**Product**
A twin-gun spray painting reciprocator gantry for small and medium paint shops. It moves two electrostatic guns over parts on trays inside an existing booth.

**Why**
Hand spraying gives uneven film, and painters stand idle while trays are changed.

**Output**
- 60 machines a year.
- Two trays are sprayed while an operator changes two others; the swap takes 5 s at most.

**Trays**
- Up to 670 x 800 mm and 15 kg loaded.
- Trays under the guns turn without end, up to 90 rpm.
- Loading height 800 to 1,000 mm.

**Guns**
- Up to 2 kg at each mount, on a 12 mm rod.
- Both guns cover their whole tray and 75 mm beyond its edges.
- Strokes at 1.2 m/s or more in both horizontal directions; 300 mm or more of vertical travel.
- Straight-down spraying from at least 230 mm above the tray's seat.
- Any spray angle from straight down to level, toward front and rear.

**Room and supply**
- Floor area 3.4 x 3.4 m, including everything that swings; height 2.4 m.
- Mass 700 kg at most.
- 220 V, 4.5 kW at most.
- The control cabinet stands apart; its cables end in size 16 B plugs.
- Paint and air arrive in 8 mm tubes.

**Environment and safety**
- Paint mist, drips and a water-curtain booth; surfaces are wiped daily.
- 60 kV guns: metal near them, trays included, must be earthed.
- Nothing may drop or swing when power fails.

**Not included**
Booth, water curtain, paint pump, control cabinet and light curtains.

**Design reasoning**

**What the brief asks of the structure**

A 670 x 800 mm tray sweeps a radius of 522 mm when it spins. Two such trays side by side need centres more than 1,044 mm apart; I take 1,080 mm. At 1,050 mm only 6 mm would remain between them, and a tray 3 mm off its centre would use up its half. The guns reverse at speed, so moving mass matters more than static load. Paint falls on everything below, so the area under the trays stays open and drives there need roofs.

**1. Swap the trays on an H-shaped arm**

A round table would have a radius of 1.37 m and catch overspray on 5.9 m². A shuttle needs two pairs of trays to pass each other. An arm with two heads, 650 mm either side of a pivot, turns 180 degrees and lets paint fall through.

- With the largest trays it sweeps 1,367 mm. The nearest leg corner is 1,474 mm from the pivot, so 107 mm remains.
- A cam indexer locks the arm in its dwell. The inverter runs its 100:1 gearmotor at 1,300 rpm, so the cam turns at 13 rpm and 270 degrees take 3.46 s. At 11 rpm a swap, which takes a whole turn, would last 60 / 11 = 5.5 s. The price is (13 / 11)² = 1.4 times the side force on the parts.
- The loaded arm is estimated at 91 kg m². Peak acceleration is 5.53 x 3.14 / 3.46² = 1.45 rad/s², or 132 N m. The drive is rated at 190 N m.
- With one head loaded and the other empty, the pivot sees 30 kg x 9.81 x 0.65 m = 191 N m. Its 80 x 6 mm tube has a section modulus of 24,000 mm³, so the stress is 8 MPa.

**2. One crossbar for both guns**

Two separate carriages would double the X, Z and tilt drives. One bar carries both guns, 1,063 mm apart as set. The price is that both trays get the same strokes and tilt.

The bar is a 20 mm stainless tube. It bends about 0.8 mm under 2 kg at the farther gun. A 470 mm yoke with a bearing at each end steadies it. The yoke's bar is 30 mm wide but only 10 mm thick, so it helps mainly against fore-and-aft sway when the bridge reverses, and little against sag.

**3. Belts for the long strokes, a rack for the lift**

A ball screw with 20 mm lead needs 3,600 rpm for 1.2 m/s. A 20 mm screw 1.6 m long whirls near 1,000 rpm. Belts have no such limit.

| Axis | Drive | Result |
|---|---|---|
| Y, bridge | 1,000 W, 5:1, 30-tooth pulley | 1.5 m/s, 630 N |
| X, carriage | 750 W, 5:1, same pulley | 1.5 m/s, 475 N |
| Z, column | 400 W, 15:1, 15 mm pinion radius | 0.3 m/s, 1,140 N |
| Tilt | 100 W, 50:1, 1:1 belt | 14 N m |
| Each tray | 400 W, 30:1 | 100 rpm, 34 N m |

- The bridge and all it carries come to about 63 kg. Pulled at one end with 1,400 N, it would yaw with 1,400 x 1.26 = 1,760 N m on guide blocks 78 mm apart. So each side has a belt, and a cross shaft joins them.
- From full speed the bridge carries 92 J with its drive and stops in 92 / 1,400 = 66 mm. Its switches sit 80 mm before the buffers. The carriage needs 39 / 850 = 46 mm and has at least 55 mm. The 9 mm between are 6 ms at full speed; the delay of switch and driver must be checked against that.
- The lifted mass is about 18 kg, or 180 N. A rack and a braked motor hold it.
- Two 2 kg guns at 125 mm ask 5 N m of tilt. Posts, rods and hoses bring this to an estimated 9 N m. When the bridge stops from 1.5 m/s in 66 mm, it brakes at 1.5² / (2 x 0.066) = 17 m/s². With gravity that makes 20 m/s², or 9 x 20 / 9.81 = 18 N m at the worst angle, within the motor's peak of 20 N m. After a power cut only the brake's 16 N m is left, which holds up to 14 m/s² of braking. How hard the bridge then stops must be worked out; if harder, the tilt needs a larger motor and brake. The tilt motor sits on top of the column, away from the nozzles, and a belt good for 23 N m runs down to the bar.

**4. One module design, three times**

An 80 x 68 mm aluminium extrusion holds a 20 mm rail and the belt in a trough, with the return run in its floor. Stainless lids keep most of the mist out; an 18 mm neck passes through their 20 mm slot.

A lid's farthest screw is 1,357 mm from the middle one on the X module. Aluminium and steel grow apart by 0.17 mm there over 20 K, and hole positions scatter more. The middle hole is round; the others are slots 5.5 mm long, which give 1.25 mm of room each way.

**5. A low, open frame**

Legs are 100 x 100 x 5 mm tube. The two cross members lie below the arm, so the loading side has no bar across it at working height. Ten pads on the side beams are milled in one plane after welding, because welded tube is not flat enough for rails. The beams run 720 mm past the rear legs to carry the Y modules up to their drive ends; a stainless tube ties their ends.

**6. Tray spindles under a roof**

An upright motor would not fit in the low head, so each lies along it on a right-angle reducer. The 25 mm spindle runs in two 6205 bearings under a lip seal, and a carbon brush earths it. The controller turns both trays under the guns the same way, 45 degrees apart, and stops them if they drift. Sliding ends on a welded cross carry trays of different sizes. Covers have sloped shoulders to shed paint. A drip pan protects the indexer.

**7. Cables and hoses**

- Three cable chains serve Y, X and Z. Paint and air hoses are 8 mm.
- The arm swings back and forth through 180 degrees, so tray leads rise through the hollow indexer as torsion cables, with no slip ring.
- Leads end in two sealed boxes with 16 B connectors; hoses have a separate panel.

**Making, at 60 a year**

- Frame and arm: sawn tube and laser-cut plate in S235, welded and painted.
- Covers, guards, channels: laser-cut and folded 304.
- Modules and column: 6063-T6 extrusion, sawn, with rail seats milled.
- Blocks, cheeks, plates: milled 6061-T6.
- Pulley shafts, pinion shaft and spindles: turned C45 with ground journals.
- Bought: servos, reducers, indexer, rails, belts, rack, chains, guns, valves, switches.

**Assembly and service**

1. Weld the frame, mill its pads, paint it and level it.
2. Fit boxes, indexer and drip pan.
3. Fit arm, spindles, head covers, hubs and crosses, then the stem cover.
4. Fit both Y modules and the cross shaft, which has no key, so the bridge can be squared.
5. Fit the bridge.
6. Build the carriage round the column on a bench, set the pinion's mesh, and screw it to the X slider.
7. Fit tilt drive, guns, chains and leads; test the earthing.

Belts can be changed with the load left on the slider. The modules' guide blocks are greased through a hole in the wall.

**Check against the brief**

Besides the sums and tests named below, three questions are still open, and the model that follows settles none. The buyer's answers on level spraying and part height hold up its release, and the change to the electrics holds it up for solvent paint.

| Target | Verdict |
|---|---|
| Swap in 5 s | Not yet shown: the arm moves for 3.5 s, but with the cam's run out of and into the dwell a swap takes a whole turn, 60 / 13 = 4.6 s, with the guns already raised. Ramps of 0.3 s at start and stop each add half their length: 4.6 + 0.3 = 4.9 s, which leaves 0.1 s for the brake to lift; motor ramps to be tested. If it runs over, 14 rpm gives 60 / 14 + 0.3 = 4.6 s |
| Tray 670 x 800 mm | Met: 107 mm clear of the legs, and 36 mm between two spinning trays at any angle, so each must sit within 18 mm of its centre, less whatever overhangs. In step, 45 degrees apart, 1,080 - 2 x (400 cos 22.5° + 335 sin 22.5°) leaves 84 mm. After a power cut they fall out of step, and the 36 mm remain |
| 15 kg a tray, 90 rpm | Met by the drive: 100 rpm, 34 N m; smoothness to be tested |
| Loading height | Met: 898 mm |
| 2 kg a gun | Met for strength: under 40 MPa in the bar at the hardest braking, and three times that at its screw holes, against a yield of 205 MPa; about 0.8 mm of static bending; sway to be tested |
| 75 mm beyond the tray | Met: 91 mm at the worst edge, with the tray square to the arm |
| 1.2 m/s strokes | Met: 1.5 m/s |
| 300 mm lift | Met on the axis: 350 mm; over the trays the control zones shorten it, depending on the tilt |
| 230 mm above the seat | Met: 271 mm, at the top of Z only |
| Down to level, both ways | Axis turns 135 degrees each way; missed near the ends of Z, where control zones keep tilted guns off bridge and holders. Question to the buyer: is level spraying away from those ends enough? More would take a higher bridge and a longer column |
| 3.4 x 3.4 m | Met: 3,002 x 3,048 mm |
| 2.4 m high | Met: about 2,130 mm with Z raised |
| 700 kg | Estimated 590 kg: frame 290, indexer and gearmotor 78, arm with spindles 98, Y modules 46, bridge 63, the rest 15; 15% growth still fits; to be weighed |
| 220 V, 4.5 kW | Met at rated load: the six motors that work while spraying total 3.05 kW, or 3.8 kW of supply at 80% efficiency, and 4.0 kW with the 24 V and 12 V rails; peaks at reversals to be worked out |
| 16 B plugs, 8 mm tubes, 12 mm gun rods | Met: four 16 B connectors, five 8 mm unions, 12 mm rods |
| Paint mist and drips | Covers, drip pan and sealed boxes provided; paint entering the modules' open slots to be tested. Smooth covers and lids suit the daily wipe; cleaning of chains and hoses to be tried |
| Earthing | Wires, lugs and brushes provided; to be tested |
| Power failure | Spring brakes hold Z and arm, and the tilt if the bridge stops at no more than 14 m/s²; how far bridge, carriage and trays run on is to be tested. Only their drivers slow them, so the blow on the buffers must be worked out too; if either is too much, these motors need brakes |

**Weak spots**

- Straight-down spraying at 230 mm uses only the top 41 mm of Z, and tall parts use up that distance. The trays' corners also pass about 270 mm below the side beams when the arm turns, which limits the height of parts. The buyer must name the tallest part; more height would take a higher bridge and side beams.
- A full tray can reach 15 x (0.67² + 0.80²) / 12 = 1.36 kg m², 27 times the motor's inertia at the spindle. Starts must be gentle, so the controller takes 2 s to reach 90 rpm: 1.36 x 9.4 / 2 = 6.4 N m.
- Each module has one rail, and the column hangs 96 mm behind it. Gun sway after reversals is to be tested.
- The drives are not specified for explosive atmospheres. The booth's zone must be settled before solvent paint is used. All electrics, from guns, motors, switches and valves to the stop button, boxes and plugs, must then be types certified for that zone, or stand outside it; certified motors are bigger, so room, mass and sway have to be worked out again.

design.py (build123d, millimetres) builds the pieces and their assembly, and ends with product, the parts list, where each made piece names the folder of its shop programs. Part 1 of 5:

FILE: design.py
"""Twin-gun spray painting reciprocator.

A belt-driven bridge (Y) and carriage (X) carry a rack-driven column (Z), whose crossbar (R) tilts two
electrostatic guns over an indexing arm (W) with four spinning tray holders (T).
The booth with its water curtain, the paint pump and the control cabinet stand apart and are left out.
"""
import math
from collections import defaultdict, namedtuple
from contextlib import contextmanager

from build123d import *


RIGHT, LEFT, BACK, FRONT, UP, DOWN = (1, 0, 0), (-1, 0, 0), (0, 1, 0), (0, -1, 0), (0, 0, 1), (0, 0, -1)
SIDES = (-1, 1)

# Metric screws, by thread
PITCH = {3: 0.5, 4: 0.7, 5: 0.8, 6: 1, 8: 1.25, 10: 1.5, 12: 1.75, 16: 2}
CLEAR = {3: 3.4, 4: 4.5, 5: 5.5, 6: 6.6, 8: 9, 12: 13.5}
HEAD = {3: 5.5, 4: 7, 5: 8.5, 6: 10, 8: 13, 12: 18}
COUNTERBORE = {3: 6.5, 4: 7.5, 5: 9.5, 6: 11}
SOCKET = {3: 2.5, 4: 3, 5: 4, 6: 5, 8: 6, 12: 10}
NUT = {5: (8, 4.7), 6: (10, 5.2), 8: (13, 4), 16: (24, 14.8)}  # across flats, height
WIDE_CLEAR = 6.6  # for M5, where sheet is screwed to a weldment
LEAD_IN = 0.5  # chamfer of seats, spigots and shaft ends
SLIP = 0.04  # off a shaft or spigot that slides into its bore
GRIP = 0.01  # on a shaft under a bearing, k5
KEY_W, KEY_L, KEY_SHAFT, KEY_HUB = 5, 20, 3, 2.3  # DIN 6885 A 5 x 5 x 20, with the depths of its keyways
BEARINGS = {"6001": (12, 28, 8, 17.1), "6002": (15, 32, 9, 20.4), "6804": (20, 32, 7, 23.8), "6205": (25, 52, 15, 33.6)}  # bore, outside, width, inner ring
SEATS = {number: round(sizes[1] - 2 * GRIP, 2) for number, sizes in BEARINGS.items()}  # bores for their outer rings, N7
SLIDING_SEATS = {number: sizes[1] + 2 * GRIP for number, sizes in BEARINGS.items()}  # H7, where the inner ring is the pressed one

# Frame
TUBE, TUBE_WALL, TUBE_R = 100, 5, 8
RAIL_WALL = 4  # side rails and cross members
FRAME_X = 1250  # middle of legs and side beams: the crossbar clears them by 26 with the carriage on its buffer
LEG_Y = 900  # trays of 670 x 800, the largest, swing 107 clear of the legs
FOOT_Z, FOOT_PLATE_T = 60, 20
BEAM_H, BEAM_WALL, BEAM_TOP, BEAM_Y = 80, 4, 1260, (-LEG_Y - TUBE / 2, 1670)
LEG_L = BEAM_TOP - BEAM_H - FOOT_Z - FOOT_PLATE_T
SPAN = 2 * FRAME_X - TUBE
TABLE_Z, MEMBER_Y = 490, {-1: -500, 1: 415}  # top and middles of the cross members; the front one leaves room to draw the gearmotor off
BEARER_X, BEARER_Y = 280, {s: y + s * TUBE / 2 for s, y in MEMBER_Y.items()}
BED = (640, 380, 12)  # plate under the indexer
BED_TOP = TABLE_Z - TUBE - BEAM_H
DRIP_T, DRIP_Z, DRIP_W, DRIP_H, DRIP_RIM, DRIP_Y = 1.5, 530, 510, 25, 40, (-380, 250)  # pan over the indexer and its motor
DRIP_HALF = [(DRIP_W / 2, DRIP_T / 2), (DRIP_W / 2, DRIP_H - DRIP_T / 2), (DRIP_W / 2 + DRIP_RIM, DRIP_H - DRIP_T / 2)]
DRIP_PATH = [(-x, z) for x, z in DRIP_HALF[::-1]] + DRIP_HALF
DRIP_POST_Y, DRIP_POST_L = (-300, 210), DRIP_Z + DRIP_H - DRIP_T - BED_TOP - BEAM_H
DRIP_COLLAR = (208, 2, 40)  # across, wall, height: the pivot's flange passes through it, and the stem cover roofs it
DRAIN, DRAIN_AT = (25, 1.5, 260), (-150, 220)  # across, wall, length: it ends under the bed, over the booth's water tank
CAP_T, VENT = 3, 6.5
TIE, TIE_WALL, TIE_Y, TIE_Z = 40, 2, 1648, 1237
PAD, PAD_STOCK = (76, 100, 25), 30  # milled level once the frame is welded
PAD_Y, PAD_HOLE = (-330, 220, 780, 1330, 1615), -35  # middles of the pads; their screws from there
LOOM_X, LOOM_Z = (550, 1050), TABLE_Z - TUBE - 10  # saddles and cables under the cross members
LOOP_Z = 90  # foot of the loop in which the tray motors' leads hang under the pivot
PANEL_X, PANEL_Y, PANEL_H, PANEL_T, PANEL_HOLES = (-35, 192), 560, 60, 5, (40, 36)  # hose panel under the right beam, 230 from the nearer box
BOX_W, BOX_D, BOX_WALL, BOX_Z = 200, 110, 4, {"arm": 620, "gantry": 1060}  # junction boxes outside the rear right leg
BOX_HOLES, LID_HOLES = (60, 140), (BOX_W - 16, BOX_W - 16)
INLET_CUTOUT, INLET_HOLES, INLET_T, INLET_BACK = (86, 36), (103, 32), 5, -24  # bulkhead face of a heavy-duty connector, size 16 B, four M4
ENTRY_PITCH, ENTRY_ROWS = 12, 7
UNION_PITCH, UNION_LINES = 26, ("left paint", "right paint", "trigger air", "left atomising air", "right atomising air")
STOP_BUTTON_Z, STOP_BUTTON_HOLES, STOP_GLAND = 1050, (0, 80), (20, -52, 20)
RAIL_SADDLES, LEG_SADDLE_Z, FRAME_EARTH_Z = (-780, -300, 300), 780, 800
LUG_SHEET, LUG_END = 0.8, (17, 0, 2.75)  # ring lug: its tongue, and where its wire leaves
LANE, ROW = 9, 4.5  # cables lie side by side, in two rows

# Belt module: x along the travel toward the drive, z = 0 its underside
MODULE_W, MODULE_H = 80, 68
AXIS_Z, DECK_Z = 35, 24  # pulley axes; rail seat
LAND_W, LAND_Z = 29, DECK_Z + 2  # the seat is milled into this land, which leaves the rail an edge to lie against
SEAT_PLAY = 0.2  # beside a rail, away from that edge
SLOT_Z = 42  # T-slot in each side
PORTS = [(s * 33, z) for s in SIDES for z in (7, 60)]  # end blocks' screws
FIX_Y = 21  # screws through the deck
BLOCK_L, IDLER_L, PULLEY_X = 68, 80, 30  # end blocks
POCKET_END, POCKET_W, POCKET_FLOOR, POCKET_R = 9, 36.4, 5, 8.5
PORT_SEAT = 28  # under their screws' heads
PULLEY_W = 36  # over its hubs
CLIP_GROOVE, CLIP_SLOT, CLIP_T = 33.7, 1.3, 1.2  # DIN 472, bore 32
TAKE_UP, TENSION_Y = (24, 40), 29  # idler's slot and its draw screws
BELL_HOLES, BELL_W, BELL_L = (46, 28), 90, 65
BELL_SPIGOT, SPACER = (BEARINGS["6002"][1] - 2 * SLIP, 3), (12.2, 16)
SHAFT_END, END_KEY_Z, COUPLING_Y, COUPLING_SCREWS = 63, 51, 64, [(-12, -10), (-12, 10)]
BELT_PITCH, BELT_LAND, BELT_BACK = 5, 0.57, 1.17  # HTD 5M, inside and outside the pitch line
BELT_W, PULLEY_TEETH = 20, 30
PITCH_R = PULLEY_TEETH * BELT_PITCH / (2 * math.pi)
Rail = namedtuple("Rail", "w h waist pitch screw hole head sink top gap block_w block_l steel_l holes deep")
RAIL_20 = Rail(20, 17.5, 14.6, 60, 5, 6, 9.5, 8.5, 30, 4.6, 44, 77.5, 50.5, (36, 32), 6)
RAIL_15 = Rail(15, 10, 12.6, 40, 3, 3.5, 6, 4.5, 16, 4, 32, 42.1, 26.7, (20, 25), 4)
SLIDER_L, SLIDER_W, SLIDER_PAD, SLIDER_TOP = 248, 50, 128, 72
SLIDER_NECK, SLIDER_ROOF = 18, MODULE_H - 1  # only its neck stands through the lid
LID_T, LID_SLOT, LID_PITCH, LID_END_SCREW = 1, SLIDER_NECK + 2, 330, (55, 23)  # the belt runs under the whole width of the slot
LID_HOLE_L = 5.5  # the middle screw locates a lid; the other holes are slotted along it
NIPPLE, GREASE_HOLE = (32, RAIL_20.block_w / 2 - 0.5, 24), 7.5  # in the side of a guide block's end cap; each is driven to the hole in the wall
SLIDER_Z = DECK_Z + RAIL_20.top
SLIDER_SEAT = SLIDER_Z + 7  # under the screws' heads
GUIDE_X, CLAMP_X, CLAMP_HOLES = 39, 106, (0, 36)
LOAD_SCREWS, LOAD_SEAT = [(x, 0) for x in (-30, -10, 10, 30)], 5.5  # along the neck
CLAMP_L, CLAMP_W, CLAMP_Z, CLAMP_GROOVE = 36, 48, (42.5, 53.5), (3.4, 2.2)
CLAMP_SCREWS = (2 * CLAMP_X, CLAMP_HOLES[1])  # outside the load, so that a belt is changed with the load left on
STOP_L, STOP_W, STOP_H, STOP_SEAT, BUFFER_Z = 40, 29, 29, 10, 19
STOP_SCREWS = [(x, s * 8) for x in (-13, 1) for s in SIDES]
Z_BUFFER_SIZE, MODULE_BUFFER = (10, 9, 4), (20, 20, 6)  # across, height, stud
Module = namedtuple("Module", "length middle travel run_out rail_l")  # run_out: from the end of the travel to the buffer
SWITCH_W, SWITCH_L, SWITCH_HOLES, SWITCH_Z = 18, 36, (11, 0), 28

# Y axis
Y_MODULE_X, Y_MODULE_Y, Y_MODULE_L = FRAME_X + 10, 606, 2000
Y_MODULE_Z = BEAM_TOP + PAD[2]
Y_FIX = [y + PAD_HOLE - Y_MODULE_Y for y in PAD_Y]
Y_RANGE = (-700, 500)
BRIDGE_Y = 598
# From 1.5 m/s the bridge (92 J with its drive) brakes at 1400 N in 66
Y_AXIS = Module(Y_MODULE_L, BRIDGE_Y - Y_MODULE_Y + sum(Y_RANGE) / 2, Y_RANGE[1] - Y_RANGE[0], 95, 1600)
Y_SWITCHES = [Y_AXIS.middle + s * (Y_AXIS.travel / 2 + 15) for s in SIDES]  # 80 before the buffers
SHOE = (84, 80, 27)  # between slider and bridge
CROSS_SHAFT_D, CROSS_SHAFT_WALL = 20, 2.5
CROSS_SHAFT_L = 2 * (Y_MODULE_X - COUPLING_Y - 1)

# X axis
X_MODULE_L = 2 * Y_MODULE_X + SHOE[0]
# From 1.5 m/s the carriage (39 J with its drive) brakes at 850 N in 46; the switches trip 60 before the buffers
X_AXIS = Module(X_MODULE_L, -20, 886, 70, 1240)
X_MODULE_Z = Y_MODULE_Z + SLIDER_TOP + SHOE[2]
SHOE_HOLES = (64, 2 * FIX_Y)
X_FIX = [s * Y_MODULE_X + k * SHOE_HOLES[0] / 2 for s in SIDES for k in SIDES]
X_SWITCHES = (-435, 480)
CARRIAGE_X = 154
X_RANGE = [X_AXIS.middle + s * X_AXIS.travel / 2 - CARRIAGE_X for s in SIDES]
CHANNEL_T, CHANNEL_L = 2, X_MODULE_L + 16
CHANNEL_PATH = [(-23, -1), (-164, -1), (-164, 33)]  # middle of the sheet
CHANNEL_SCREWS, OUTRIGGER_SCREWS = (-1140, -690, -240, 210, 660), (1140, 1190)
CHANNEL_Y = PORTS[0][0]
CHANNEL_HOLE_L = 7.5  # the middle screw locates the channel; the other holes are slotted along it
LEAD_HOLES, GROMMET = [X_SWITCHES[1], X_SWITCHES[1] - 22], 9  # drip loop of the right switch's lead
OUTRIGGER_T = 6

# Cable chains
LINK, LINK_H, LINK_CHEEK, LINK_PIN = 45, 35, 8, 12
CHAIN_BASE, CHAIN_END, CHAIN_HOLE = 18.5, 42, 30  # end bracket: its sole, its length and its screws, from the pin
WIDE_CHAIN, NARROW_CHAIN = 95, 64
CHAIN_HOLES = {WIDE_CHAIN: 56, NARROW_CHAIN: 28}
WIDE_R, NARROW_R = 90, 125
X_CHAIN_X, X_CHAIN_Y, X_CHAIN_END = -60, -112.5, -49  # fixed pin; middle, from the module; moving pin, from the carriage
Y_CHAIN_X, Y_CHAIN_Y, Y_CHAIN_END = FRAME_X + 122, 270, -268
Z_CHAIN_X, Z_CHAIN_Z, Z_CHAIN_END = 98, 124, 642
TRAY_T, TRAY_Y, TRAY_SCREWS, TRAY_SCREW_Z = 2, (-560, 400), (-500, -220, 60, 340), 35
TRAY_PATH = [(1, 50), (1, -1), (129, -1), (129, 26)]
TRAY_Z = X_MODULE_Z - CHANNEL_T - 2 * WIDE_R

# Carriage: origin on top of the X slider
BASE_X, BASE_Y, BASE_T = (-62, 100), (-42, 44), 12
COLUMN_Y, COLUMN_W, COLUMN_D = 96, 56, 60
COLUMN_WALL, Z_SEAT_X = 7, COLUMN_W / 2 - 1  # milled seats for the rails and stops
CHEEK_X, CHEEK_T, CHEEK_Z = Z_SEAT_X + RAIL_15.top, 10, (-5, 116)
CHEEK_OUTLINE = [(-24, BASE_T), (56, BASE_T), (56, CHEEK_Z[0]), (130, CHEEK_Z[0]), (130, CHEEK_Z[1]), (0, CHEEK_Z[1]), (-24, 92)]
CHEEK_SCREWS = (-12, 14, 36)
Z_GUIDES = (16, 95)
GEAR_MODULE, PINION_TEETH, RACK_W, RACK_H = 1.5, 20, 25, 20
PINION_R = GEAR_MODULE * PINION_TEETH / 2
PINION_Y, PINION_Z = COLUMN_Y - COLUMN_D / 2 - RACK_H + GEAR_MODULE - PINION_R, 64
PINION_HUB = 26  # end of its hub, from the rack's middle
PINION_GUARD_PATH, PINION_GUARD_SCREWS = [(-6, BASE_T + 0.75), (12, BASE_T + 0.75), (12, 84), (64, 84)], [(-20, 1), (20, 1)]
Z_SWITCH_Y, Z_SWITCHES = 23, (20, 91)
LEAD_TIE_Z = 124  # a tie round the reducer's neck keeps the switches' leads out of the tilt motor's way
CHAIN_PLATE_T, CHAIN_PLATE_SCREWS = 6, (73, 90)
CHAIN_PLATE_OUTLINE = [(66, -1), (113, -1), (138, 51), (138, 110), (66, 110)]
Z_CHAIN_Y = BASE_Y[0] - CHAIN_PLATE_T - CHAIN_BASE
SHELF_T, SHELF_X, SHELF_Y = 5, (-30, 14), -45.5
SHELF_TOP = 2 * WIDE_R - SLIDER_TOP
SHELF_PATH = [(-8, BASE_T + SHELF_T / 2), (SHELF_Y, BASE_T + SHELF_T / 2), (SHELF_Y, SHELF_TOP - SHELF_T / 2), (-158, SHELF_TOP - SHELF_T / 2)]
SHELF_SCREWS = [(-14, -20), (4, -20)]
VALVE, VALVE_AT, VALVE_SCREWS = (62, 42, 40), (8, 77), [(-22, -10), (-4, -10)]
VALVE_SOCKET, VALVE_PORTS = (-59, -21, 0), [(x, 9) for x in (-21, -7, 7, 21)]
VALVE_INLETS = [(x, -21, -26) for x in (21, 5, -11)]  # trigger air, and each gun's own atomising air
FLAG_X, FLAG_T, FLAG_W = 42, 1.5, 12
FLAG_PATH = [(-0.75, 6), (-0.75, -19.5), (-15, -19.5)]  # passes 1.75 over its switches
Z_RANGE = (-150, 200)

# Column: origin on the crossbar's axis
BAR_Z, BAR_D, BAR_L, BAR_X = 1130, 20, 1250, -14
BAR_BORE, DOG_D, DOG_L = 12.7, 3.5, 2.5  # the points of the pulley's set screws enter its wall
CARRIAGE_Z = X_MODULE_Z + SLIDER_TOP - BAR_Z  # the carriage's origin, seen from the column
COLUMN_Z, FOOT_BOTTOM = (42, 675), -22
COLUMN_PORTS = (42, 46)
RACK_Z, RACK_L = 45, 600
RACK_SCREWS = [RACK_Z + 50 + 100 * k for k in range(6)]
Z_RAIL_Z, Z_RAIL_L = 357, 490
Z_STOP_H, Z_STOPS = 30, {1: 91, -1: 622}  # by side
Z_STOP_SCREWS, Z_BUFFER = [(24, z) for z in (-9, 0, 9)], (46, -23)
Z_STOP_OUTLINE = [(20, -34), (52, -34), (52, -5), (Z_SEAT_X, -5), (Z_SEAT_X, -30), (20, -30)]
Z_STOP_BOLTS, Z_STOP_SEAT = [(-12, z) for z in (-8, 8)], Z_SEAT_X + 14  # a groove across the column takes the blow, and two M5 its moment
Z_OVERRUN, Z_SWITCH_X = 3.5, COLUMN_W / 2 + 2.9  # the switches are set 0.7 off their targets
Z_TARGETS = [CARRIAGE_Z + z - end - math.copysign(Z_OVERRUN, end) for z, end in zip(Z_SWITCHES, Z_RANGE[::-1])]
YOKE_L, YOKE_W, YOKE_T, YOKE_END_T, YOKE_END_W = 470, 30, 10, 12, 40
YOKE_Z = COLUMN_Z[0] - YOKE_T
YOKE_END_X = (YOKE_L - YOKE_END_T) / 2
YOKE_HOLES, YOKE_END_HOLES = (20, 0), (0, 16)
COLLAR_D, COLLAR_L = 30, 9
TILT_Z, TILT_TEETH, TILT_BELT_W, TILT_BELT_X = 710, 28, 20, -69  # 14 teeth in mesh bear 1040 N, or 23 N m
TILT_HUB, TILT_SCREW = 22, 17  # end of a pulley's hub and its set screws, from the belt's middle
HEAD_PLATE_X, HEAD_PLATE_W, HEAD_PLATE_Z = (-54, -44), 70, (638, 762)
HEAD_BOSS_TOP, LUG_T = 672, 8
HEAD_SCREW_Z, HEAD_HOLES = 655, (24, 16)
SLIDE_T, SLIDE_Z, SLIDE_HOLES = 10, (676, 750), (58, 30)
GUARD_T, GUARD_X, GUARD_Y, GUARD_Z = 1.5, -85.25, 38.25, (-24, 734)
GUARD_STRIP, GUARD_LOBE, GUARD_WAIST = -56, -15, (43, 653)
GUARD_PATH = [(GUARD_LOBE, -GUARD_Y), (GUARD_X, -GUARD_Y), (GUARD_X, GUARD_Y), (GUARD_STRIP, GUARD_Y)]
GUARD_SCREW_Z = 60
ANCHOR_T, ANCHOR_Z, ANCHOR_SCREWS = 5, (603, 635), [(-12, 619), (12, 619)]
ANCHOR_Y = Z_CHAIN_Y - COLUMN_Y + 2 * NARROW_R - CHAIN_BASE
ANCHOR_PATH = [((COLUMN_W + ANCHOR_T) / 2, -21), ((COLUMN_W + ANCHOR_T) / 2, ANCHOR_Y - ANCHOR_T / 2), (130, ANCHOR_Y - ANCHOR_T / 2)]
SADDLE, SADDLE_WAY, SADDLE_HOLES, SADDLE_Z = (56, 12, 24), (38, 20), (47, 0), (70, 250, 430)
GUN_TILT, TILT_TRAVEL = 32, 270  # rearward of plumb
POST_L, POST_W, POST_T, EYE_PLAY = 75, 34, 12, 0.1
POST_X, GUN_X = {-1: -520, 1: 560}, {-1: -503, 1: 560}  # by side, set by hand along the bar
ROD_D, ROD_R, ROD_L, ROD_UP = 12, 18, 104, 48
POST_EYES = [(0, BAR_D, (FRONT, DOWN)), (POST_L, ROD_D, (BACK, DOWN))]  # each with two set screws, square to each other
POST_EARTH = (-POST_T / 2, 48, 0)
GUN_LUG, GUN_LUG_Z = (42, -40), (22, 46)
GUN_SOCKET, GUN_AIR, GUN_PAINT_Z = (40, -2), [(-11, 20), (11, 20)], -118
TIE_X, BUNDLE = {-1: (-337, -369, -389), 1: (302, 322, 346, 366, 391)}, (11, 18)  # cable ties; middle of the hoses on the bar
LOOP_LOW, LOOP_TIES = {-1: (-92, -96), 1: (116, -104)}, {-1: (-150, -80), 1: (178, -78)}  # x and z: foot of each hose loop, and the tie on it

# Servos and reducers, to the usual flange sizes
Flange = namedtuple("Flange", "w pilot circle screw shaft shaft_l flange screw_l adapter key")
FACE_40 = Flange(40, 30, 46, 4, 8, 25, 5, 12, 22, 3)  # 100 W servo
FACE_60 = Flange(60, 50, 70, 5, 14, 30, 7, 16, 24, 5)  # 400 W servo
FACE_80 = Flange(80, 70, 90, 6, 19, 35, 8, 20, 30, 6)  # 750 and 1000 W servos
Servo = namedtuple("Servo", "face length brake", defaults=[False])
SERVOS = {"100 W": Servo(FACE_40, 95, True), "400 W": Servo(FACE_60, 110), "400 W brake": Servo(FACE_60, 140, True), "750 W": Servo(FACE_80, 125), "1000 W": Servo(FACE_80, 150)}
Reducer = namedtuple("Reducer", "d length out motor adapter_circle")
REDUCERS = {"80": Reducer(80, 100, Flange(90, 80, 100, 6, 20, 40, 10, 20, 0, 6), FACE_80, 56), "60": Reducer(60, 80, Flange(60, 50, 70, 5, 14, 40, 8, 16, 0, 5), FACE_40, 46)}
ANGLE_W, ANGLE_H, ANGLE_HOLES, ANGLE_PILOT, ANGLE_BORE, ANGLE_MOTOR = 68, 70, (56, 56), (52, 8), 14, 100  # right-angle reducer
ANGLE_NECK = FACE_60.w - 2
PLUG_H, PLUG_L = 18, 22  # where the lead leaves an angled plug

# Index arm: origin on the floor under its pivot
INDEXER_X, INDEXER_W, INDEXER_H, INDEXER_FOOT = (-140, 190), 290, 160, 18
INDEXER_HOLES = [(x + k * 16, s * 120) for x, k in zip(INDEXER_X, SIDES) for s in SIDES]
CAM_X, CAM_D, DIAL_D, DIAL_H, DIAL_HOLES, WAY_D = 110, 25, 200, 20, (120, 120), 50
GEARMOTOR_HOLES, W_SWITCH_Y = (130, 130), 138
W_DOG = (0, DIAL_D / 2, INDEXER_H + DIAL_H / 2)  # a screw in the dial's rim tells the two station switches which head is at the guns
TIMING_R, TIMING_LOBE, TIMING_ANGLE = 26, 36, 60  # the timing cam's lobe covers the middle of the 90 degree dwell
DIAL_TOP = BED_TOP + INDEXER_H + DIAL_H
PIVOT_D, PIVOT_WALL, PIVOT_FLANGE_T = 80, 6, 12
ARM_TOP, STEM_WALL = 730, 4
DOUBLER = (TUBE, 240, 12)  # leads the pivot's moment into the stem's side walls
HEAD_Y, SPINDLE_X = 650, 540  # the largest trays spin 36 clear of each other
HEAD_BEAM_T, HEAD_BEAM_W, HEAD_BEAM_H, HEAD_BEAM_L = 5, 140, 70, 1200
HEAD_BEAM_PATH = [(s * (HEAD_BEAM_W - HEAD_BEAM_T) / 2, z) for s, z in ((-1, -HEAD_BEAM_H), (-1, -HEAD_BEAM_T / 2), (1, -HEAD_BEAM_T / 2), (1, -HEAD_BEAM_H))]
STEM_L = 2 * HEAD_Y - HEAD_BEAM_W
RIB_W, RIB_H, RIB_SNIPE = HEAD_BEAM_W - 2 * HEAD_BEAM_T - 0.6, 60, 10  # carry the stem's walls across the head beam
HEAD_EARTH, BRUSH_EARTH_X = (22, 30), 380  # earth screws on top of the head beam
COVER_T, COVER_Z = 1.5, 610
HEAD_COVER_L, HEAD_COVER = 1266, (180, 120, 157, 195)  # width, width on top, shoulder, height
STEM_COVER = (220, 174, 78, 128)
STEM_COVER_L = 2 * HEAD_Y - HEAD_COVER[0] - 3
STAY, STAY_Y = 16, (-495, 495)  # bars that carry the stem cover
STAY_Z = ARM_TOP - TUBE - STAY / 2
STUD_X, STUD_Z = (-420, 0, 420), 690  # screws in the head covers' outer sides
STUD_L = (HEAD_COVER[0] - HEAD_BEAM_W) / 2 - COVER_T

# Tray spindle: origin on top of the head beam
HOUSING_FLANGE_D, HOUSING_FLANGE_T, HOUSING_D, HOUSING_NECK, HOUSING_H = 96, 8, 64, 46, 86
HOUSING_CIRCLE = 81  # its own screws, between those of the reducer
HOUSING_SHOULDER = COVER_Z + HEAD_COVER[3] - COVER_T - ARM_TOP
SPINDLE_BEARINGS = (ANGLE_PILOT[1] - HEAD_BEAM_T, 52)
SEAL_D, SEAL_W = 40, 7
BRUSH_Z, BRUSH_L, SPINDLE_WAIST, SPINDLE_KEY_Z = 35, 24, 31, -40
HUB_Z, HUB_D, HUB_BORE, HUB_FLANGE_D, HUB_FLANGE_T = (92, 144), 36, 20, 86, 6
HUB_SCREW_Z, HUB_HOLES, SPINDLE_FLAT, FLAT_L = 112, (46, 46), 9, 12
CROSS_PLATE_T, CROSS_L, CROSS_W, CROSS_TUBE, CROSS_WALL, CROSS_R = 5, 800, 672, 16, 2, 2.5
CROSS_Z = HUB_Z[1] + CROSS_PLATE_T + CROSS_TUBE / 2
SLEEVE, SLEEVE_WALL, SLEEVE_L, SLEEVE_X, THUMB_X = 20, 1.5, 132, 190, 24
BOSS_D, BOSS_H = 10, 6
TAB_T, TAB_W = 2, 52
TAB_PATH = [(-20, 1), (-1, 1), (-1, 20)]


# ---------------------------------------------------------------- features

def facing(point, way, x_dir=None):
    """The place at a point whose z looks that way."""
    return Plane(origin=point, x_dir=x_dir, z_dir=way).location


def pattern(pitches, centre=(0, 0)):
    """The corners of a rectangle of holes; a pitch of 0 makes it a pair."""
    return sorted({(centre[0] + a * pitches[0] / 2, centre[1] + b * pitches[1] / 2) for a in SIDES for b in SIDES})


def bolt_circle(d, start=45):
    return [(d / 2 * math.cos(math.radians(start + a)), d / 2 * math.sin(math.radians(start + a))) for a in (0, 90, 180, 270)]


def at_x(x, points):
    return [(x, y, z) for y, z in points]


def at_y(y, points):
    return [(x, y, z) for x, z in points]


def at_z(z, points):
    return [(x, y, z) for x, y in points]


def about(size, middle=0):
    return middle - size / 2, middle + size / 2


def block(x, y, z, mode=Mode.ADD):
    """A box between two x, two y and two z."""
    with Locations((sum(x) / 2, sum(y) / 2, sum(z) / 2)):
        Box(abs(x[1] - x[0]), abs(y[1] - y[0]), abs(z[1] - z[0]), mode=mode)


def boss(d, length, points, way=UP, mode=Mode.ADD):
    with Locations(*[facing(p, way) for p in points]):
        Cylinder(d / 2, length, align=(Align.CENTER, Align.CENTER, Align.MIN), mode=mode)


def drill(d, depth, points, way=DOWN):
    boss(d, depth, points, way, Mode.SUBTRACT)


def counterbore(screw, depth, seat_depth, points, way=DOWN):
    drill(CLEAR[screw], depth, points, way)
    drill(COUNTERBORE[screw], seat_depth, points, way)


def seat(d, depth, point, way=DOWN):
    """A bored seat with its lead-in."""
    drill(d, depth, [point], way)
    with Locations(facing(point, way)):
        Cone(d / 2 + LEAD_IN, d / 2, LEAD_IN, align=(Align.CENTER, Align.CENTER, Align.MIN), mode=Mode.SUBTRACT)


def hexagon(across, z, mode=Mode.ADD):
    with BuildSketch(Plane.XY.offset(z[0])) as section:
        RegularPolygon(across / 2, 6, major_radius=False)
    extrude(section.sketch, z[1] - z[0], mode=mode)


def turned(outline, chamfered=()):
    """Revolves an outline of (diameter, z) about z; the corners listed get a lead-in."""
    points = [Vector(d / 2, z) for d, z in outline]
    corners = []
    for k, p in enumerate(points):
        corners += [p + (q - p).normalized() * LEAD_IN for q in (points[k - 1], points[(k + 1) % len(points)])] if k in chamfered else [p]
    with BuildSketch(Plane.XZ) as half:
        Polygon(*corners, align=None)
    revolve(half.sketch, Axis.Z)


def ring(bore, d, z):
    turned([(bore, z[0]), (d, z[0]), (d, z[1]), (bore, z[1])])


def shaft_keyway(d, z):
    """On the +x side of a shaft along z."""
    with BuildSketch(Plane.YZ.offset(d / 2 - KEY_SHAFT)) as way:
        with Locations((0, z)):
            SlotOverall(KEY_L, KEY_W, rotation=90)
    extrude(way.sketch, KEY_SHAFT + 1, mode=Mode.SUBTRACT)


def keyed_bore(d, z):
    drill(d, z[1] - z[0], [(0, 0, z[1])])
    block((0, d / 2 + KEY_HUB), about(KEY_W), z, Mode.SUBTRACT)


def box_tube(plane, w, h, wall, r, length):
    with BuildSketch(plane) as section:
        RectangleRounded(w, h, r)
        RectangleRounded(w - 2 * wall, h - 2 * wall, r - wall, mode=Mode.SUBTRACT)
    extrude(section.sketch, length)


def plate(plane, outline, t, r=2):
    with BuildSketch(plane) as blank:
        Polygon(*outline, align=None)
        fillet(blank.vertices(), r)
    extrude(blank.sketch, t, dir=plane.z_dir)


def bend_radius(t):
    return t if t < 3 else 1.5 * t


def folded(plane, path, t, span):
    """Sheet whose middle follows a path in the plane, between two distances from that plane."""
    points = [Vector(p) for p in path]
    ways = [(b - a).normalized() for a, b in zip(points, points[1:])]
    normals = [Vector(-w.Y, w.X) for w in ways]
    mitres = [normals[0], *[(a + b) / (1 + a.dot(b)) for a, b in zip(normals, normals[1:])], normals[-1]]
    faces = {s: [p + m * s * t / 2 for p, m in zip(points, mitres)] for s in SIDES}
    with BuildSketch(plane.offset(span[0])) as section:
        Polygon(*faces[-1], *faces[1][::-1], align=None)
        for k in range(1, len(path) - 1):
            for s in SIDES:
                inside = ways[k - 1].cross(ways[k]).Z * s > 0
                fillet(section.vertices().sort_by_distance(faces[s][k])[0], bend_radius(t) + (0 if inside else t))
    extrude(section.sketch, span[1] - span[0], dir=plane.z_dir)


def rail_holes(rail, length, middle=0):
    count = int((length - 14) // rail.pitch) + 1
    return [middle + rail.pitch * (k - (count - 1) / 2) for k in range(count)]


def cover_path(size, inset=COVER_T / 2):
    """A cover's section with its sloped shoulders, so far inside its outer face."""
    w, top, shoulder, h = size
    slope = math.atan2(h - shoulder, (w - top) / 2)
    half = [(w / 2 - inset, 0), (w / 2 - inset, shoulder - inset * math.tan(math.pi / 4 - slope / 2)), (top / 2 - inset * math.tan(slope / 2), h - inset)]
    return half + [(-y, z) for y, z in half[::-1]]


# ---------------------------------------------------------------- frame

def make_leg(screws=(), side_screws=()):
    with BuildPart() as leg:
        box_tube(Plane.XY, TUBE, TUBE, TUBE_WALL, TUBE_R, LEG_L)
        drill(VENT, TUBE_WALL, [(0, TUBE / 2, 40)], FRONT)
        for size, x, z in screws:
            drill(size, TUBE_WALL, [(x, -TUBE / 2, z - FOOT_Z - FOOT_PLATE_T)], BACK)
        for y, z in side_screws:
            drill(5, TUBE_WALL, [(TUBE / 2, y, z - FOOT_Z - FOOT_PLATE_T)], LEFT)
    return leg.part


def make_panel_leg():
    return make_leg([(5, 0, FRAME_EARTH_Z)], [hole for z in BOX_Z.values() for hole in pattern(BOX_HOLES, (0, z))])


def make_button_leg():
    return make_leg([(4, *hole) for hole in pattern(STOP_BUTTON_HOLES, (0, STOP_BUTTON_Z)) + pattern(SADDLE_HOLES, (0, LEG_SADDLE_Z))])


def make_foot_plate():
    with BuildPart() as foot:
        plate(Plane.XY, [(-TUBE / 2, -TUBE / 2), (TUBE / 2, -TUBE / 2), (TUBE / 2, TUBE / 2), (-TUBE / 2, TUBE / 2)], FOOT_PLATE_T, TUBE_R)
        drill(16, FOOT_PLATE_T, [(0, 0, FOOT_PLATE_T)])
    return foot.part


def make_side_rail(saddles=()):
    with BuildPart() as rail:
        box_tube(Plane.XZ.offset(TUBE / 2 - LEG_Y), TUBE, TUBE, RAIL_WALL, TUBE_R, 2 * LEG_Y - TUBE)
        drill(VENT, RAIL_WALL, [(0, 0, -TUBE / 2)], UP)
        for y in saddles:
            drill(4, RAIL_WALL, at_x(TUBE / 2, pattern(SADDLE_HOLES[::-1], (y, 0))), LEFT)
    return rail.part


def make_loom_rail():
    return make_side_rail(RAIL_SADDLES)


def make_cross_member():
    with BuildPart() as member:
        box_tube(Plane.YZ.offset(-SPAN / 2), TUBE, TUBE, RAIL_WALL, TUBE_R, SPAN)
        drill(VENT, RAIL_WALL, [(0, 0, -TUBE / 2)], UP)
        drill(4, RAIL_WALL, [(x, y, -TUBE / 2) for x in LOOM_X for y, _ in pattern(SADDLE_HOLES)], UP)
    return member.part


def make_side_beam(tray_screws=(), panel_screws=()):
    with BuildPart() as beam:
        box_tube(Plane.XZ.offset(-BEAM_Y[1]), TUBE, BEAM_H, BEAM_WALL, TUBE_R, BEAM_Y[1] - BEAM_Y[0])
        drill(VENT, BEAM_WALL, [(0, 0, -BEAM_H / 2)], UP)
        for y in tray_screws:
            drill(4, BEAM_WALL, [(TUBE / 2, y, TRAY_Z + TRAY_SCREW_Z - BEAM_TOP + BEAM_H / 2)], LEFT)
        for x, y in panel_screws:
            drill(5, BEAM_WALL, [(x, y, -BEAM_H / 2)], UP)
    return beam.part


def make_tray_beam():
    return make_side_beam(TRAY_SCREWS, pattern(PANEL_HOLES, (0, PANEL_Y)))


def make_bearer():
    with BuildPart() as bearer:
        box_tube(Plane.XZ.offset(-BEARER_Y[1]), TUBE, BEAM_H, BEAM_WALL, TUBE_R, BEARER_Y[1] - BEARER_Y[-1])
        drill(VENT, BEAM_WALL, [(0, MEMBER_Y[1], -BEAM_H / 2)], UP)
    return bearer.part


def make_beam_cap():
    with BuildPart() as cap:
        with BuildSketch():
            RectangleRounded(TUBE - BEAM_WALL, BEAM_H - BEAM_WALL, TUBE_R - BEAM_WALL / 2)
        extrude(amount=CAP_T)
    return cap.part


def make_tie_beam():
    with BuildPart() as tie:
        box_tube(Plane.YZ.offset(-SPAN / 2), TIE, TIE, TIE_WALL, 2 * TIE_WALL, SPAN)
        drill(VENT, TIE_WALL, [(0, 0, -TIE / 2)], UP)
    return tie.part


def make_pad():
    with BuildPart() as pad:
        block(about(PAD[0]), about(PAD[1]), (0, PAD[2]))
        drill(6, PAD[2], [(s * FIX_Y, PAD_HOLE, PAD[2]) for s in SIDES])
    return pad.part


def make_bed_plate():
    with BuildPart() as bed:
        with BuildSketch():
            RectangleRounded(BED[0], BED[1], 10)
            Circle(WAY_D / 2 + 5, mode=Mode.SUBTRACT)
        extrude(amount=-BED[2])
        drill(12, BED[2], at_z(0, INDEXER_HOLES))
    return bed.part


def make_tray_post():
    with BuildPart() as post:
        block(about(STAY), about(STAY), (0, DRIP_POST_L))
        drill(5, 13, [(0, 0, DRIP_POST_L)])
    return post.part


DRIP_SCREWS = [(s * BEARER_X, y) for s in SIDES for y in DRIP_POST_Y]


def make_drip_tray():
    with BuildPart() as tray:
        folded(Plane.XZ, DRIP_PATH, DRIP_T, (-DRIP_Y[1], -DRIP_Y[0]))
        for (d, wall, _), at in ((DRIP_COLLAR, (0, 0)), (DRAIN, DRAIN_AT)):
            drill(d - 2 * wall, DRIP_T, at_z(DRIP_T, [at]))
        drill(WIDE_CLEAR, DRIP_T, at_z(DRIP_H, DRIP_SCREWS))
    return tray.part


def make_drip_tray_end():
    with BuildPart() as end:
        block(about(DRIP_W + DRIP_T), (0, DRIP_T), (0, DRIP_H))
    return end.part


def make_pipe(d, wall, length):
    with BuildPart() as pipe:
        ring(d - 2 * wall, d, (0, length))
    return pipe.part


def make_drip_collar():
    return make_pipe(*DRIP_COLLAR)


def make_drain_pipe():
    return make_pipe(*DRAIN)


UNION_X = {line: Y_CHAIN_X - FRAME_X + (n - 2) * UNION_PITCH for n, line in enumerate(UNION_LINES)}


def make_connector_panel():
    with BuildPart() as panel:
        with BuildSketch():
            with Locations((sum(PANEL_X) / 2, 0)):
                RectangleRounded(PANEL_X[1] - PANEL_X[0], PANEL_H, 6)
        extrude(amount=PANEL_T)
        drill(CLEAR[5], PANEL_T, at_z(PANEL_T, pattern(PANEL_HOLES)))
        drill(14.5, PANEL_T, [(x, 0, PANEL_T) for x in UNION_X.values()])
    return panel.part


def make_chain_tray():
    with BuildPart() as tray:
        folded(Plane.XZ, TRAY_PATH, TRAY_T, (-TRAY_Y[1], -TRAY_Y[0]))
        drill(CLEAR[4], TRAY_T, [(0, y, TRAY_SCREW_Z) for y in TRAY_SCREWS], RIGHT)
        drill(CLEAR[5], TRAY_T, at_z(0, pattern((CHAIN_HOLES[WIDE_CHAIN], 0), (Y_CHAIN_X - FRAME_X - TUBE / 2, Y_CHAIN_Y + CHAIN_HOLE))))
    return tray.part


# ---------------------------------------------------------------- belt modules

def module_section():
    """The extrusion: a trough for the rail over a closed floor, in which the belt returns."""
    side = MODULE_W / 2
    with BuildSketch() as section:
        Polygon((0, 0), (side, 0), (side, MODULE_H), (27, MODULE_H), (27, 55), (31, 52), (31, 34), (36, 31), (36, DECK_Z),
                (LAND_W / 2, DECK_Z), (LAND_W / 2, LAND_Z), (0, LAND_Z), align=None)
        Polygon((0, 3), (14, 3), (14, 15.5), (0, 15.5), align=None, mode=Mode.SUBTRACT)
        Polygon((17, 3), (27, 3), (27, 13), (36, 13), (36, 20), (17, 20), align=None, mode=Mode.SUBTRACT)
        with Locations((side - 4, SLOT_Z)):
            Rectangle(4, 10, mode=Mode.SUBTRACT)
        with Locations((side - 1, SLOT_Z)):
            Rectangle(2, 5, mode=Mode.SUBTRACT)
        mirror(about=Plane.YZ)
        fillet(section.vertices(), 0.6)
    return section.sketch


def rail_seat(module):
    with BuildSketch() as outline:
        with Locations((module.middle, SEAT_PLAY / 2)):
            RectangleRounded(module.rail_l + 20, RAIL_20.w + SEAT_PLAY, POCKET_R)
    return outline.sketch


def stop_places(module):
    reach = (module.travel + SLIDER_L + STOP_L) / 2 + module.run_out + MODULE_BUFFER[1]
    return [facing((module.middle + s * reach, 0, LAND_Z), UP, (-s, 0, 0)) for s in SIDES]


def lid_screws(module):
    span = module.length - 80
    count = math.ceil(span / LID_PITCH)
    return [(span * (k / count - 0.5), PORTS[-1][0]) for k in range(count + 1)]


def lid_holes(module):
    """Along the extrusion's lip, and one in each end block."""
    return lid_screws(module) + [(s * (module.length / 2 + LID_END_SCREW[0]), LID_END_SCREW[1]) for s in SIDES]


def make_module_body(module, fixings, switches, channel_screws=()):
    length = module.length
    with BuildPart() as body:
        extrude(Plane.YZ.offset(-length / 2) * module_section(), length, dir=RIGHT)
        extrude(Plane.XY.offset(DECK_Z) * rail_seat(module), LAND_Z - DECK_Z, dir=UP, mode=Mode.SUBTRACT)
        drill(5, 9, [(x, 0, DECK_Z) for x in rail_holes(RAIL_20, module.rail_l, module.middle)])
        drill(5, 11, [point(stop, p) for stop in stop_places(module) for p in at_z(0, STOP_SCREWS)])
        drill(CLEAR[6], DECK_Z, [(x, s * FIX_Y, DECK_Z) for x in fixings for s in SIDES])
        drill(3, 8, [(x, s * y, MODULE_H) for x, y in lid_screws(module) for s in SIDES])
        drill(GREASE_HOLE, 10, [(module.middle, MODULE_W / 2, DECK_Z + NIPPLE[2])], FRONT)
        for s in SIDES:
            drill(5, 17, at_x(s * length / 2, PORTS), (-s, 0, 0))
        for x, s in switches:
            drill(3, 4, at_y(s * MODULE_W / 2, pattern(SWITCH_HOLES, (x, SWITCH_Z))), (0, -s, 0))
        if channel_screws:
            drill(5, 14, [(x, CHANNEL_Y, 0) for x in channel_screws], UP)
    return body.part


def make_y_module_body():
    return make_module_body(Y_AXIS, Y_FIX, [(x, 1) for x in Y_SWITCHES])


def make_x_module_body():
    return make_module_body(X_AXIS, X_FIX, [(x, -1) for x in X_SWITCHES], CHANNEL_SCREWS + OUTRIGGER_SCREWS)


def make_module_lid(module):
    """One half; the other is the same piece turned over. They shut the trough and both pulley pockets, and draw out sideways."""
    slot_l = module.travel + SLIDER_PAD + 2 * (module.run_out + MODULE_BUFFER[1])
    locating, *slotted = sorted(lid_holes(module), key=lambda hole: abs(hole[0]))
    with BuildPart() as lid:
        with BuildSketch():
            with Locations(((BLOCK_L - IDLER_L) / 2, MODULE_W / 4)):
                RectangleRounded(module.length + BLOCK_L + IDLER_L, MODULE_W / 2, 1)
            with Locations((module.middle, 0)):
                RectangleRounded(slot_l, LID_SLOT, 2, mode=Mode.SUBTRACT)
            with Locations(*slotted):
                SlotOverall(LID_HOLE_L, CLEAR[3], mode=Mode.SUBTRACT)
        extrude(amount=LID_T / 2, both=True)
        drill(CLEAR[3], LID_T, at_z(LID_T / 2, [locating]))
    return lid.part


def make_y_module_lid():
    return make_module_lid(Y_AXIS)


def make_x_module_lid():
    return make_module_lid(X_AXIS)


def end_block(length):
    """What both end blocks share; x = 0 lies against the extrusion."""
    block((0, length), about(MODULE_W), (0, MODULE_H))
    with BuildSketch(Plane.XY.offset(POCKET_FLOOR)) as pocket:
        RectangleRounded(2 * (length - POCKET_END), POCKET_W, POCKET_R)
    extrude(pocket.sketch, MODULE_H, mode=Mode.SUBTRACT)
    counterbore(5, length, length - PORT_SEAT, at_x(length, PORTS), LEFT)
    drill(3, 8, [(LID_END_SCREW[0], s * LID_END_SCREW[1], MODULE_H) for s in SIDES])


def make_drive_block():
    outside, width = SLIDING_SEATS["6002"], BEARINGS["6002"][2]
    with BuildPart() as end:
        end_block(BLOCK_L)
        for s in SIDES:
            seat(outside, MODULE_W / 2, (PULLEY_X, s * MODULE_W / 2, AXIS_Z), (0, -s, 0))
            drill(CLIP_GROOVE, CLIP_SLOT, [(PULLEY_X, s * (PULLEY_W / 2 + width), AXIS_Z)], (0, s, 0))
            drill(5, 14, at_y(s * MODULE_W / 2, pattern(BELL_HOLES, (PULLEY_X, AXIS_Z))), (0, -s, 0))
    return end.part


def make_idler_block():
    with BuildPart() as end:
        end_block(IDLER_L)
        with BuildSketch(Plane.XZ):
            with Locations((sum(TAKE_UP) / 2, AXIS_Z)):
                SlotCenterToCenter(TAKE_UP[1] - TAKE_UP[0], BEARINGS["6001"][0] + 0.1)
        extrude(amount=MODULE_W / 2, both=True, mode=Mode.SUBTRACT)
        drill(CLEAR[5], IDLER_L - TAKE_UP[1], [(IDLER_L, s * TENSION_Y, AXIS_Z) for s in SIDES], LEFT)
    return end.part


def make_idler_axle():
    d, end = BEARINGS["6001"][0] - GRIP, MODULE_W / 2 - 1
    with BuildPart() as axle:
        turned([(0, -end), (d, -end), (d, end), (0, end)], (1, 2))
        drill(5, d, [(d / 2, 0, s * TENSION_Y) for s in SIDES], LEFT)
    return axle.part


def make_idler_spacer():
    with BuildPart() as spacer:
        ring(*SPACER, (0, (POCKET_W - BELT_W - 5) / 2 - 0.1))
    return spacer.part


def make_pulley_shaft(start=-32, keys=(0, END_KEY_Z)):
    d, _, width, _ = BEARINGS["6002"]
    end, journal, step = d - SLIP / 2, d + GRIP, PULLEY_W / 2 + width + 1
    with BuildPart() as shaft:
        turned([(0, start), (end, start), (end, -step - 1), (journal, -step), (journal, step), (end, step + 1), (end, SHAFT_END), (0, SHAFT_END)], (1, 6))
        for z in keys:
            shaft_keyway(d, z)
    return shaft.part


def make_through_shaft():
    return make_pulley_shaft(-SHAFT_END, (-END_KEY_Z, 0, END_KEY_Z))


def chamfered_tube(bore, d, length):
    turned([(bore, -length / 2), (d, -length / 2), (d, length / 2), (bore, length / 2)], (1, 2))


def make_cross_shaft():
    with BuildPart() as shaft:
        chamfered_tube(CROSS_SHAFT_D - 2 * CROSS_SHAFT_WALL, CROSS_SHAFT_D, CROSS_SHAFT_L)  # h9, in slit couplings
    return shaft.part

def make_bell_housing():
    out = REDUCERS["80"].out
    spigot, height = BELL_SPIGOT
    with BuildPart() as bell:
        with BuildSketch():
            RectangleRounded(BELL_W, BELL_W, 6)
        extrude(amount=BELL_L)
        turned([(0, -height), (spigot, -height), (spigot, 0), (0, 0)], (1,))
        seat(out.pilot, 4, (0, 0, BELL_L))  # pilot of an 80 frame reducer
        drill(40, BELL_L - 3, [(0, 0, BELL_L)])
        drill(22, BELL_L + height, [(0, 0, BELL_L)])
        counterbore(5, BELL_L, BELL_L - 30, at_z(BELL_L, pattern(BELL_HOLES)))
        drill(out.screw, 15, at_z(BELL_L, bolt_circle(out.circle)))
        drill(11, BELL_W / 2, [(x, BELL_W / 2, COUPLING_Y - MODULE_W / 2 + z) for x, z in COUPLING_SCREWS], FRONT)  # a driver reaches the coupling's screws
    return bell.part


def make_slider():
    with BuildPart() as slider:
        with BuildSketch(Plane.XY.offset(SLIDER_Z)):
            RectangleRounded(SLIDER_L, SLIDER_W, 3)
        extrude(amount=SLIDER_ROOF - SLIDER_Z)
        block(about(SLIDER_PAD), about(SLIDER_NECK), (SLIDER_ROOF, SLIDER_TOP))
        block(about(SLIDER_L), about(BELT_W + 0.4), (SLIDER_Z, AXIS_Z + PITCH_R + BELT_BACK), Mode.SUBTRACT)
        holes = pattern(CLAMP_SCREWS) + [p for s in SIDES for p in pattern(RAIL_20.holes, (s * GUIDE_X, 0))]
        counterbore(5, SLIDER_ROOF - SLIDER_Z, SLIDER_ROOF - SLIDER_SEAT, at_z(SLIDER_ROOF, holes))
        drill(6, SLIDER_TOP - SLIDER_Z, at_z(SLIDER_TOP, LOAD_SCREWS))
    return slider.part


def make_belt_clamp():
    """It is grooved from end to end, for eight teeth of the belt; its outer face meets the buffer."""
    top = AXIS_Z + PITCH_R - BELT_LAND
    with BuildPart() as clamp:
        with BuildSketch(Plane.XY.offset(CLAMP_Z[0])):
            RectangleRounded(CLAMP_L, CLAMP_W, 3)
        extrude(amount=CLAMP_Z[1] - CLAMP_Z[0])
        block(about(CLAMP_L), about(BELT_W), (CLAMP_Z[1], top))
        with Locations((0, 0, top)), GridLocations(BELT_PITCH, 0, math.ceil(CLAMP_L / BELT_PITCH), 1):
            Box(CLAMP_GROOVE[0], BELT_W, 2 * CLAMP_GROOVE[1], mode=Mode.SUBTRACT)
        drill(5, CLAMP_Z[1] - CLAMP_Z[0], at_z(CLAMP_Z[1], pattern(CLAMP_HOLES)))
    return clamp.part


def make_end_stop():
    with BuildPart() as stop:
        block(about(STOP_L), about(STOP_W), (0, STOP_H))
        counterbore(5, STOP_H, STOP_H - STOP_SEAT, at_z(STOP_H, STOP_SCREWS))
        drill(MODULE_BUFFER[2], 12, [(STOP_L / 2, 0, BUFFER_Z)], LEFT)
    return stop.part


def make_bridge_shoe():
    with BuildPart() as shoe:
        with BuildSketch():
            RectangleRounded(SHOE[0], SHOE[1], 3)
        extrude(amount=SHOE[2])
        counterbore(6, SHOE[2], SHOE[2] - LOAD_SEAT, [(y, x, SHOE[2]) for x, y in LOAD_SCREWS])
        drill(6, SHOE[2], at_z(SHOE[2], pattern(SHOE_HOLES)))
        drill(4, 11, [(-SHOE[0] / 2, 0, BASE_T / 2)], RIGHT)
    return shoe.part


def make_switch_flag():
    with BuildPart() as flag:
        folded(Plane.YZ, FLAG_PATH, FLAG_T, about(FLAG_W))
        drill(CLEAR[4], FLAG_T, [(0, 0, 0)], FRONT)
    return flag.part


def make_chain_channel():
    locating, *slotted = [(x, CHANNEL_Y) for x in sorted(CHANNEL_SCREWS + OUTRIGGER_SCREWS, key=abs)]
    with BuildPart() as channel:
        folded(Plane.YZ, CHANNEL_PATH, CHANNEL_T, about(CHANNEL_L))
        for s in SIDES:  # clears the shoes
            block((s * (Y_MODULE_X - SHOE[0] / 2 - (20 if s > 0 else 4)), s * CHANNEL_L), (-MODULE_W / 2 - 2, 0), (-CHANNEL_T, 0), Mode.SUBTRACT)
        with BuildSketch():
            with Locations(*slotted):
                SlotOverall(CHANNEL_HOLE_L, CLEAR[5])
        extrude(amount=-CHANNEL_T, mode=Mode.SUBTRACT)
        drill(CLEAR[5], CHANNEL_T, at_z(0, [locating]))
        drill(CLEAR[5], CHANNEL_T, at_z(0, pattern((0, CHAIN_HOLES[WIDE_CHAIN]), (X_CHAIN_X + CHAIN_HOLE, X_CHAIN_Y))))
        drill(VENT, CHANNEL_T, [p for s in SIDES for p in at_z(0, pattern(CLAMP_HOLES[::-1], (s * Y_MODULE_X, -CLAMP_X)))])  # over the Y belts' clamp screws
        drill(GROMMET, CHANNEL_T, [(x, -(MODULE_W + SWITCH_W) / 2, 0) for x in LEAD_HOLES])
    return channel.part


def make_outrigger():
    """Tows the Y chain."""
    near, far = OUTRIGGER_SCREWS[0] - 20, Y_CHAIN_X + WIDE_CHAIN / 2 + 4
    neck, tip = OUTRIGGER_SCREWS[1] + 9, Y_CHAIN_END + 18
    with BuildPart() as outrigger:
        plate(Plane.XY, [(near, -23), (near, -90), (far - 104, -170), (far - 104, tip), (far, tip), (far, -48), (neck, -48), (neck, -23)], -OUTRIGGER_T, 5)
        drill(CLEAR[5], OUTRIGGER_T, [(x, CHANNEL_Y, 0) for x in OUTRIGGER_SCREWS])
        drill(VENT, OUTRIGGER_T, at_z(0, pattern(CLAMP_HOLES[::-1], (Y_MODULE_X, -CLAMP_X))))  # over the Y belt's clamp screws
        drill(5, OUTRIGGER_T, at_z(0, pattern((CHAIN_HOLES[WIDE_CHAIN], 0), (Y_CHAIN_X, Y_CHAIN_END + CHAIN_HOLE))))
    return outrigger.part


# ---------------------------------------------------------------- carriage

def make_carriage_base():
    with BuildPart() as base:
        block(BASE_X, BASE_Y, (0, BASE_T))
        fillet(base.edges().filter_by(Axis.Z), 2)
        counterbore(6, BASE_T, BASE_T - LOAD_SEAT, at_z(BASE_T, LOAD_SCREWS))
        counterbore(5, BASE_T, 6, [(s * (CHEEK_X + CHEEK_T / 2), y, 0) for s in SIDES for y in CHEEK_SCREWS], UP)
        drill(5, BASE_T, at_z(BASE_T, SHELF_SCREWS))
        drill(4, BASE_T, at_z(BASE_T, PINION_GUARD_SCREWS))
        drill(4, 12, [(x, BASE_Y[0], BASE_T / 2) for x in (FLAG_X, *CHAIN_PLATE_SCREWS)], BACK)
    return base.part


def cheek(s):
    """What the carriage's two cheeks share."""
    outer = s * (CHEEK_X + CHEEK_T)
    plate(Plane.YZ.offset(s * CHEEK_X), CHEEK_OUTLINE, s * CHEEK_T, 6)
    counterbore(3, CHEEK_T, 3.5, [p for z in Z_GUIDES for p in at_x(outer, pattern(RAIL_15.holes[::-1], (COLUMN_Y, z)))], (-s, 0, 0))
    drill(5, 14, [(s * (CHEEK_X + CHEEK_T / 2), y, BASE_T) for y in CHEEK_SCREWS], UP)


def make_left_cheek():
    outside, width = SLIDING_SEATS["6001"], BEARINGS["6001"][2]
    with BuildPart() as left:
        cheek(-1)
        seat(outside, width, (-CHEEK_X, PINION_Y, PINION_Z), LEFT)
        drill(round(outside) - 4, CHEEK_T, [(-CHEEK_X, PINION_Y, PINION_Z)], LEFT)
    return left.part


def make_right_cheek():
    outer = CHEEK_X + CHEEK_T
    with BuildPart() as right:
        cheek(1)
        seat(ANGLE_PILOT[0], CHEEK_T, (outer, PINION_Y, PINION_Z), LEFT)  # pilot of the right-angle reducer
        drill(CLEAR[6], CHEEK_T, at_x(outer, pattern(ANGLE_HOLES, (PINION_Y, PINION_Z))), LEFT)
        drill(8, CHEEK_T, [(outer, COLUMN_Y + Z_SWITCH_Y, z) for z in Z_SWITCHES], LEFT)  # M8 x 1
    return right.part


PINION_KEYS = (4, CHEEK_X + CHEEK_T + ANGLE_H / 2)


def make_pinion_shaft():
    journal, d = BEARINGS["6001"][0] + GRIP, ANGLE_BORE - SLIP / 2
    start, collar, end = -CHEEK_X - BEARINGS["6001"][2] - 1, CHEEK_X + CHEEK_T - ANGLE_PILOT[1] + 0.3, CHEEK_X + CHEEK_T + ANGLE_H - 10
    with BuildPart() as shaft:
        turned([(0, start), (journal, start), (journal, -CHEEK_X), (d, -CHEEK_X), (d, PINION_HUB), (19, PINION_HUB), (19, collar), (d, collar), (d, end), (0, end)], (1, 5, 6, 8))
        for z in PINION_KEYS:
            shaft_keyway(ANGLE_BORE, z)
    return shaft.part


def make_pinion_guard():
    with BuildPart() as guard:
        folded(Plane.YZ, PINION_GUARD_PATH, GUARD_T, about(2 * CHEEK_X - 14))
        block(about(RACK_W + 4), (COLUMN_Y - COLUMN_D / 2 - RACK_H - 2, COLUMN_Y), (PINION_Z, CHEEK_Z[1]), Mode.SUBTRACT)
        drill(CLEAR[4], GUARD_T, at_z(BASE_T + GUARD_T, PINION_GUARD_SCREWS))
    return guard.part


def make_chain_plate():
    front = BASE_Y[0] - CHAIN_PLATE_T
    with BuildPart() as carrier:
        plate(Plane.XZ.offset(-BASE_Y[0]), CHAIN_PLATE_OUTLINE, CHAIN_PLATE_T)
        drill(CLEAR[4], CHAIN_PLATE_T, [(x, front, BASE_T / 2) for x in CHAIN_PLATE_SCREWS], BACK)
        drill(5, CHAIN_PLATE_T, at_y(front, pattern((CHAIN_HOLES[NARROW_CHAIN], 0), (Z_CHAIN_X, Z_CHAIN_Z - CHAIN_HOLE))), BACK)
    return carrier.part


def make_chain_shelf():
    with BuildPart() as shelf:
        folded(Plane.YZ, SHELF_PATH, SHELF_T, SHELF_X)
        drill(CLEAR[5], SHELF_T, at_z(BASE_T + SHELF_T, SHELF_SCREWS))
        drill(4, SHELF_T, [(VALVE_AT[0] + x, SHELF_Y + SHELF_T / 2, VALVE_AT[1] + z) for x, z in VALVE_SCREWS], FRONT)
        drill(5, SHELF_T, at_z(SHELF_TOP, pattern((0, CHAIN_HOLES[WIDE_CHAIN]), (X_CHAIN_END + CHAIN_HOLE, X_CHAIN_Y))))
    return shelf.part


# ---------------------------------------------------------------- column and crossbar

def column_section():
    with BuildSketch() as section:
        Rectangle(COLUMN_W, COLUMN_D)
        with Locations((0, 2)):
            Rectangle(30, COLUMN_D - 12, mode=Mode.SUBTRACT)
        Rectangle(COLUMN_W - 2 * COLUMN_WALL, 34, mode=Mode.SUBTRACT)
        with Locations(*[(s * 17, -COLUMN_D / 2) for s in SIDES]):  # a flute each side of the rack
            Rectangle(3, 3, mode=Mode.SUBTRACT)
        fillet(section.vertices(), 0.6)
    return section.sketch
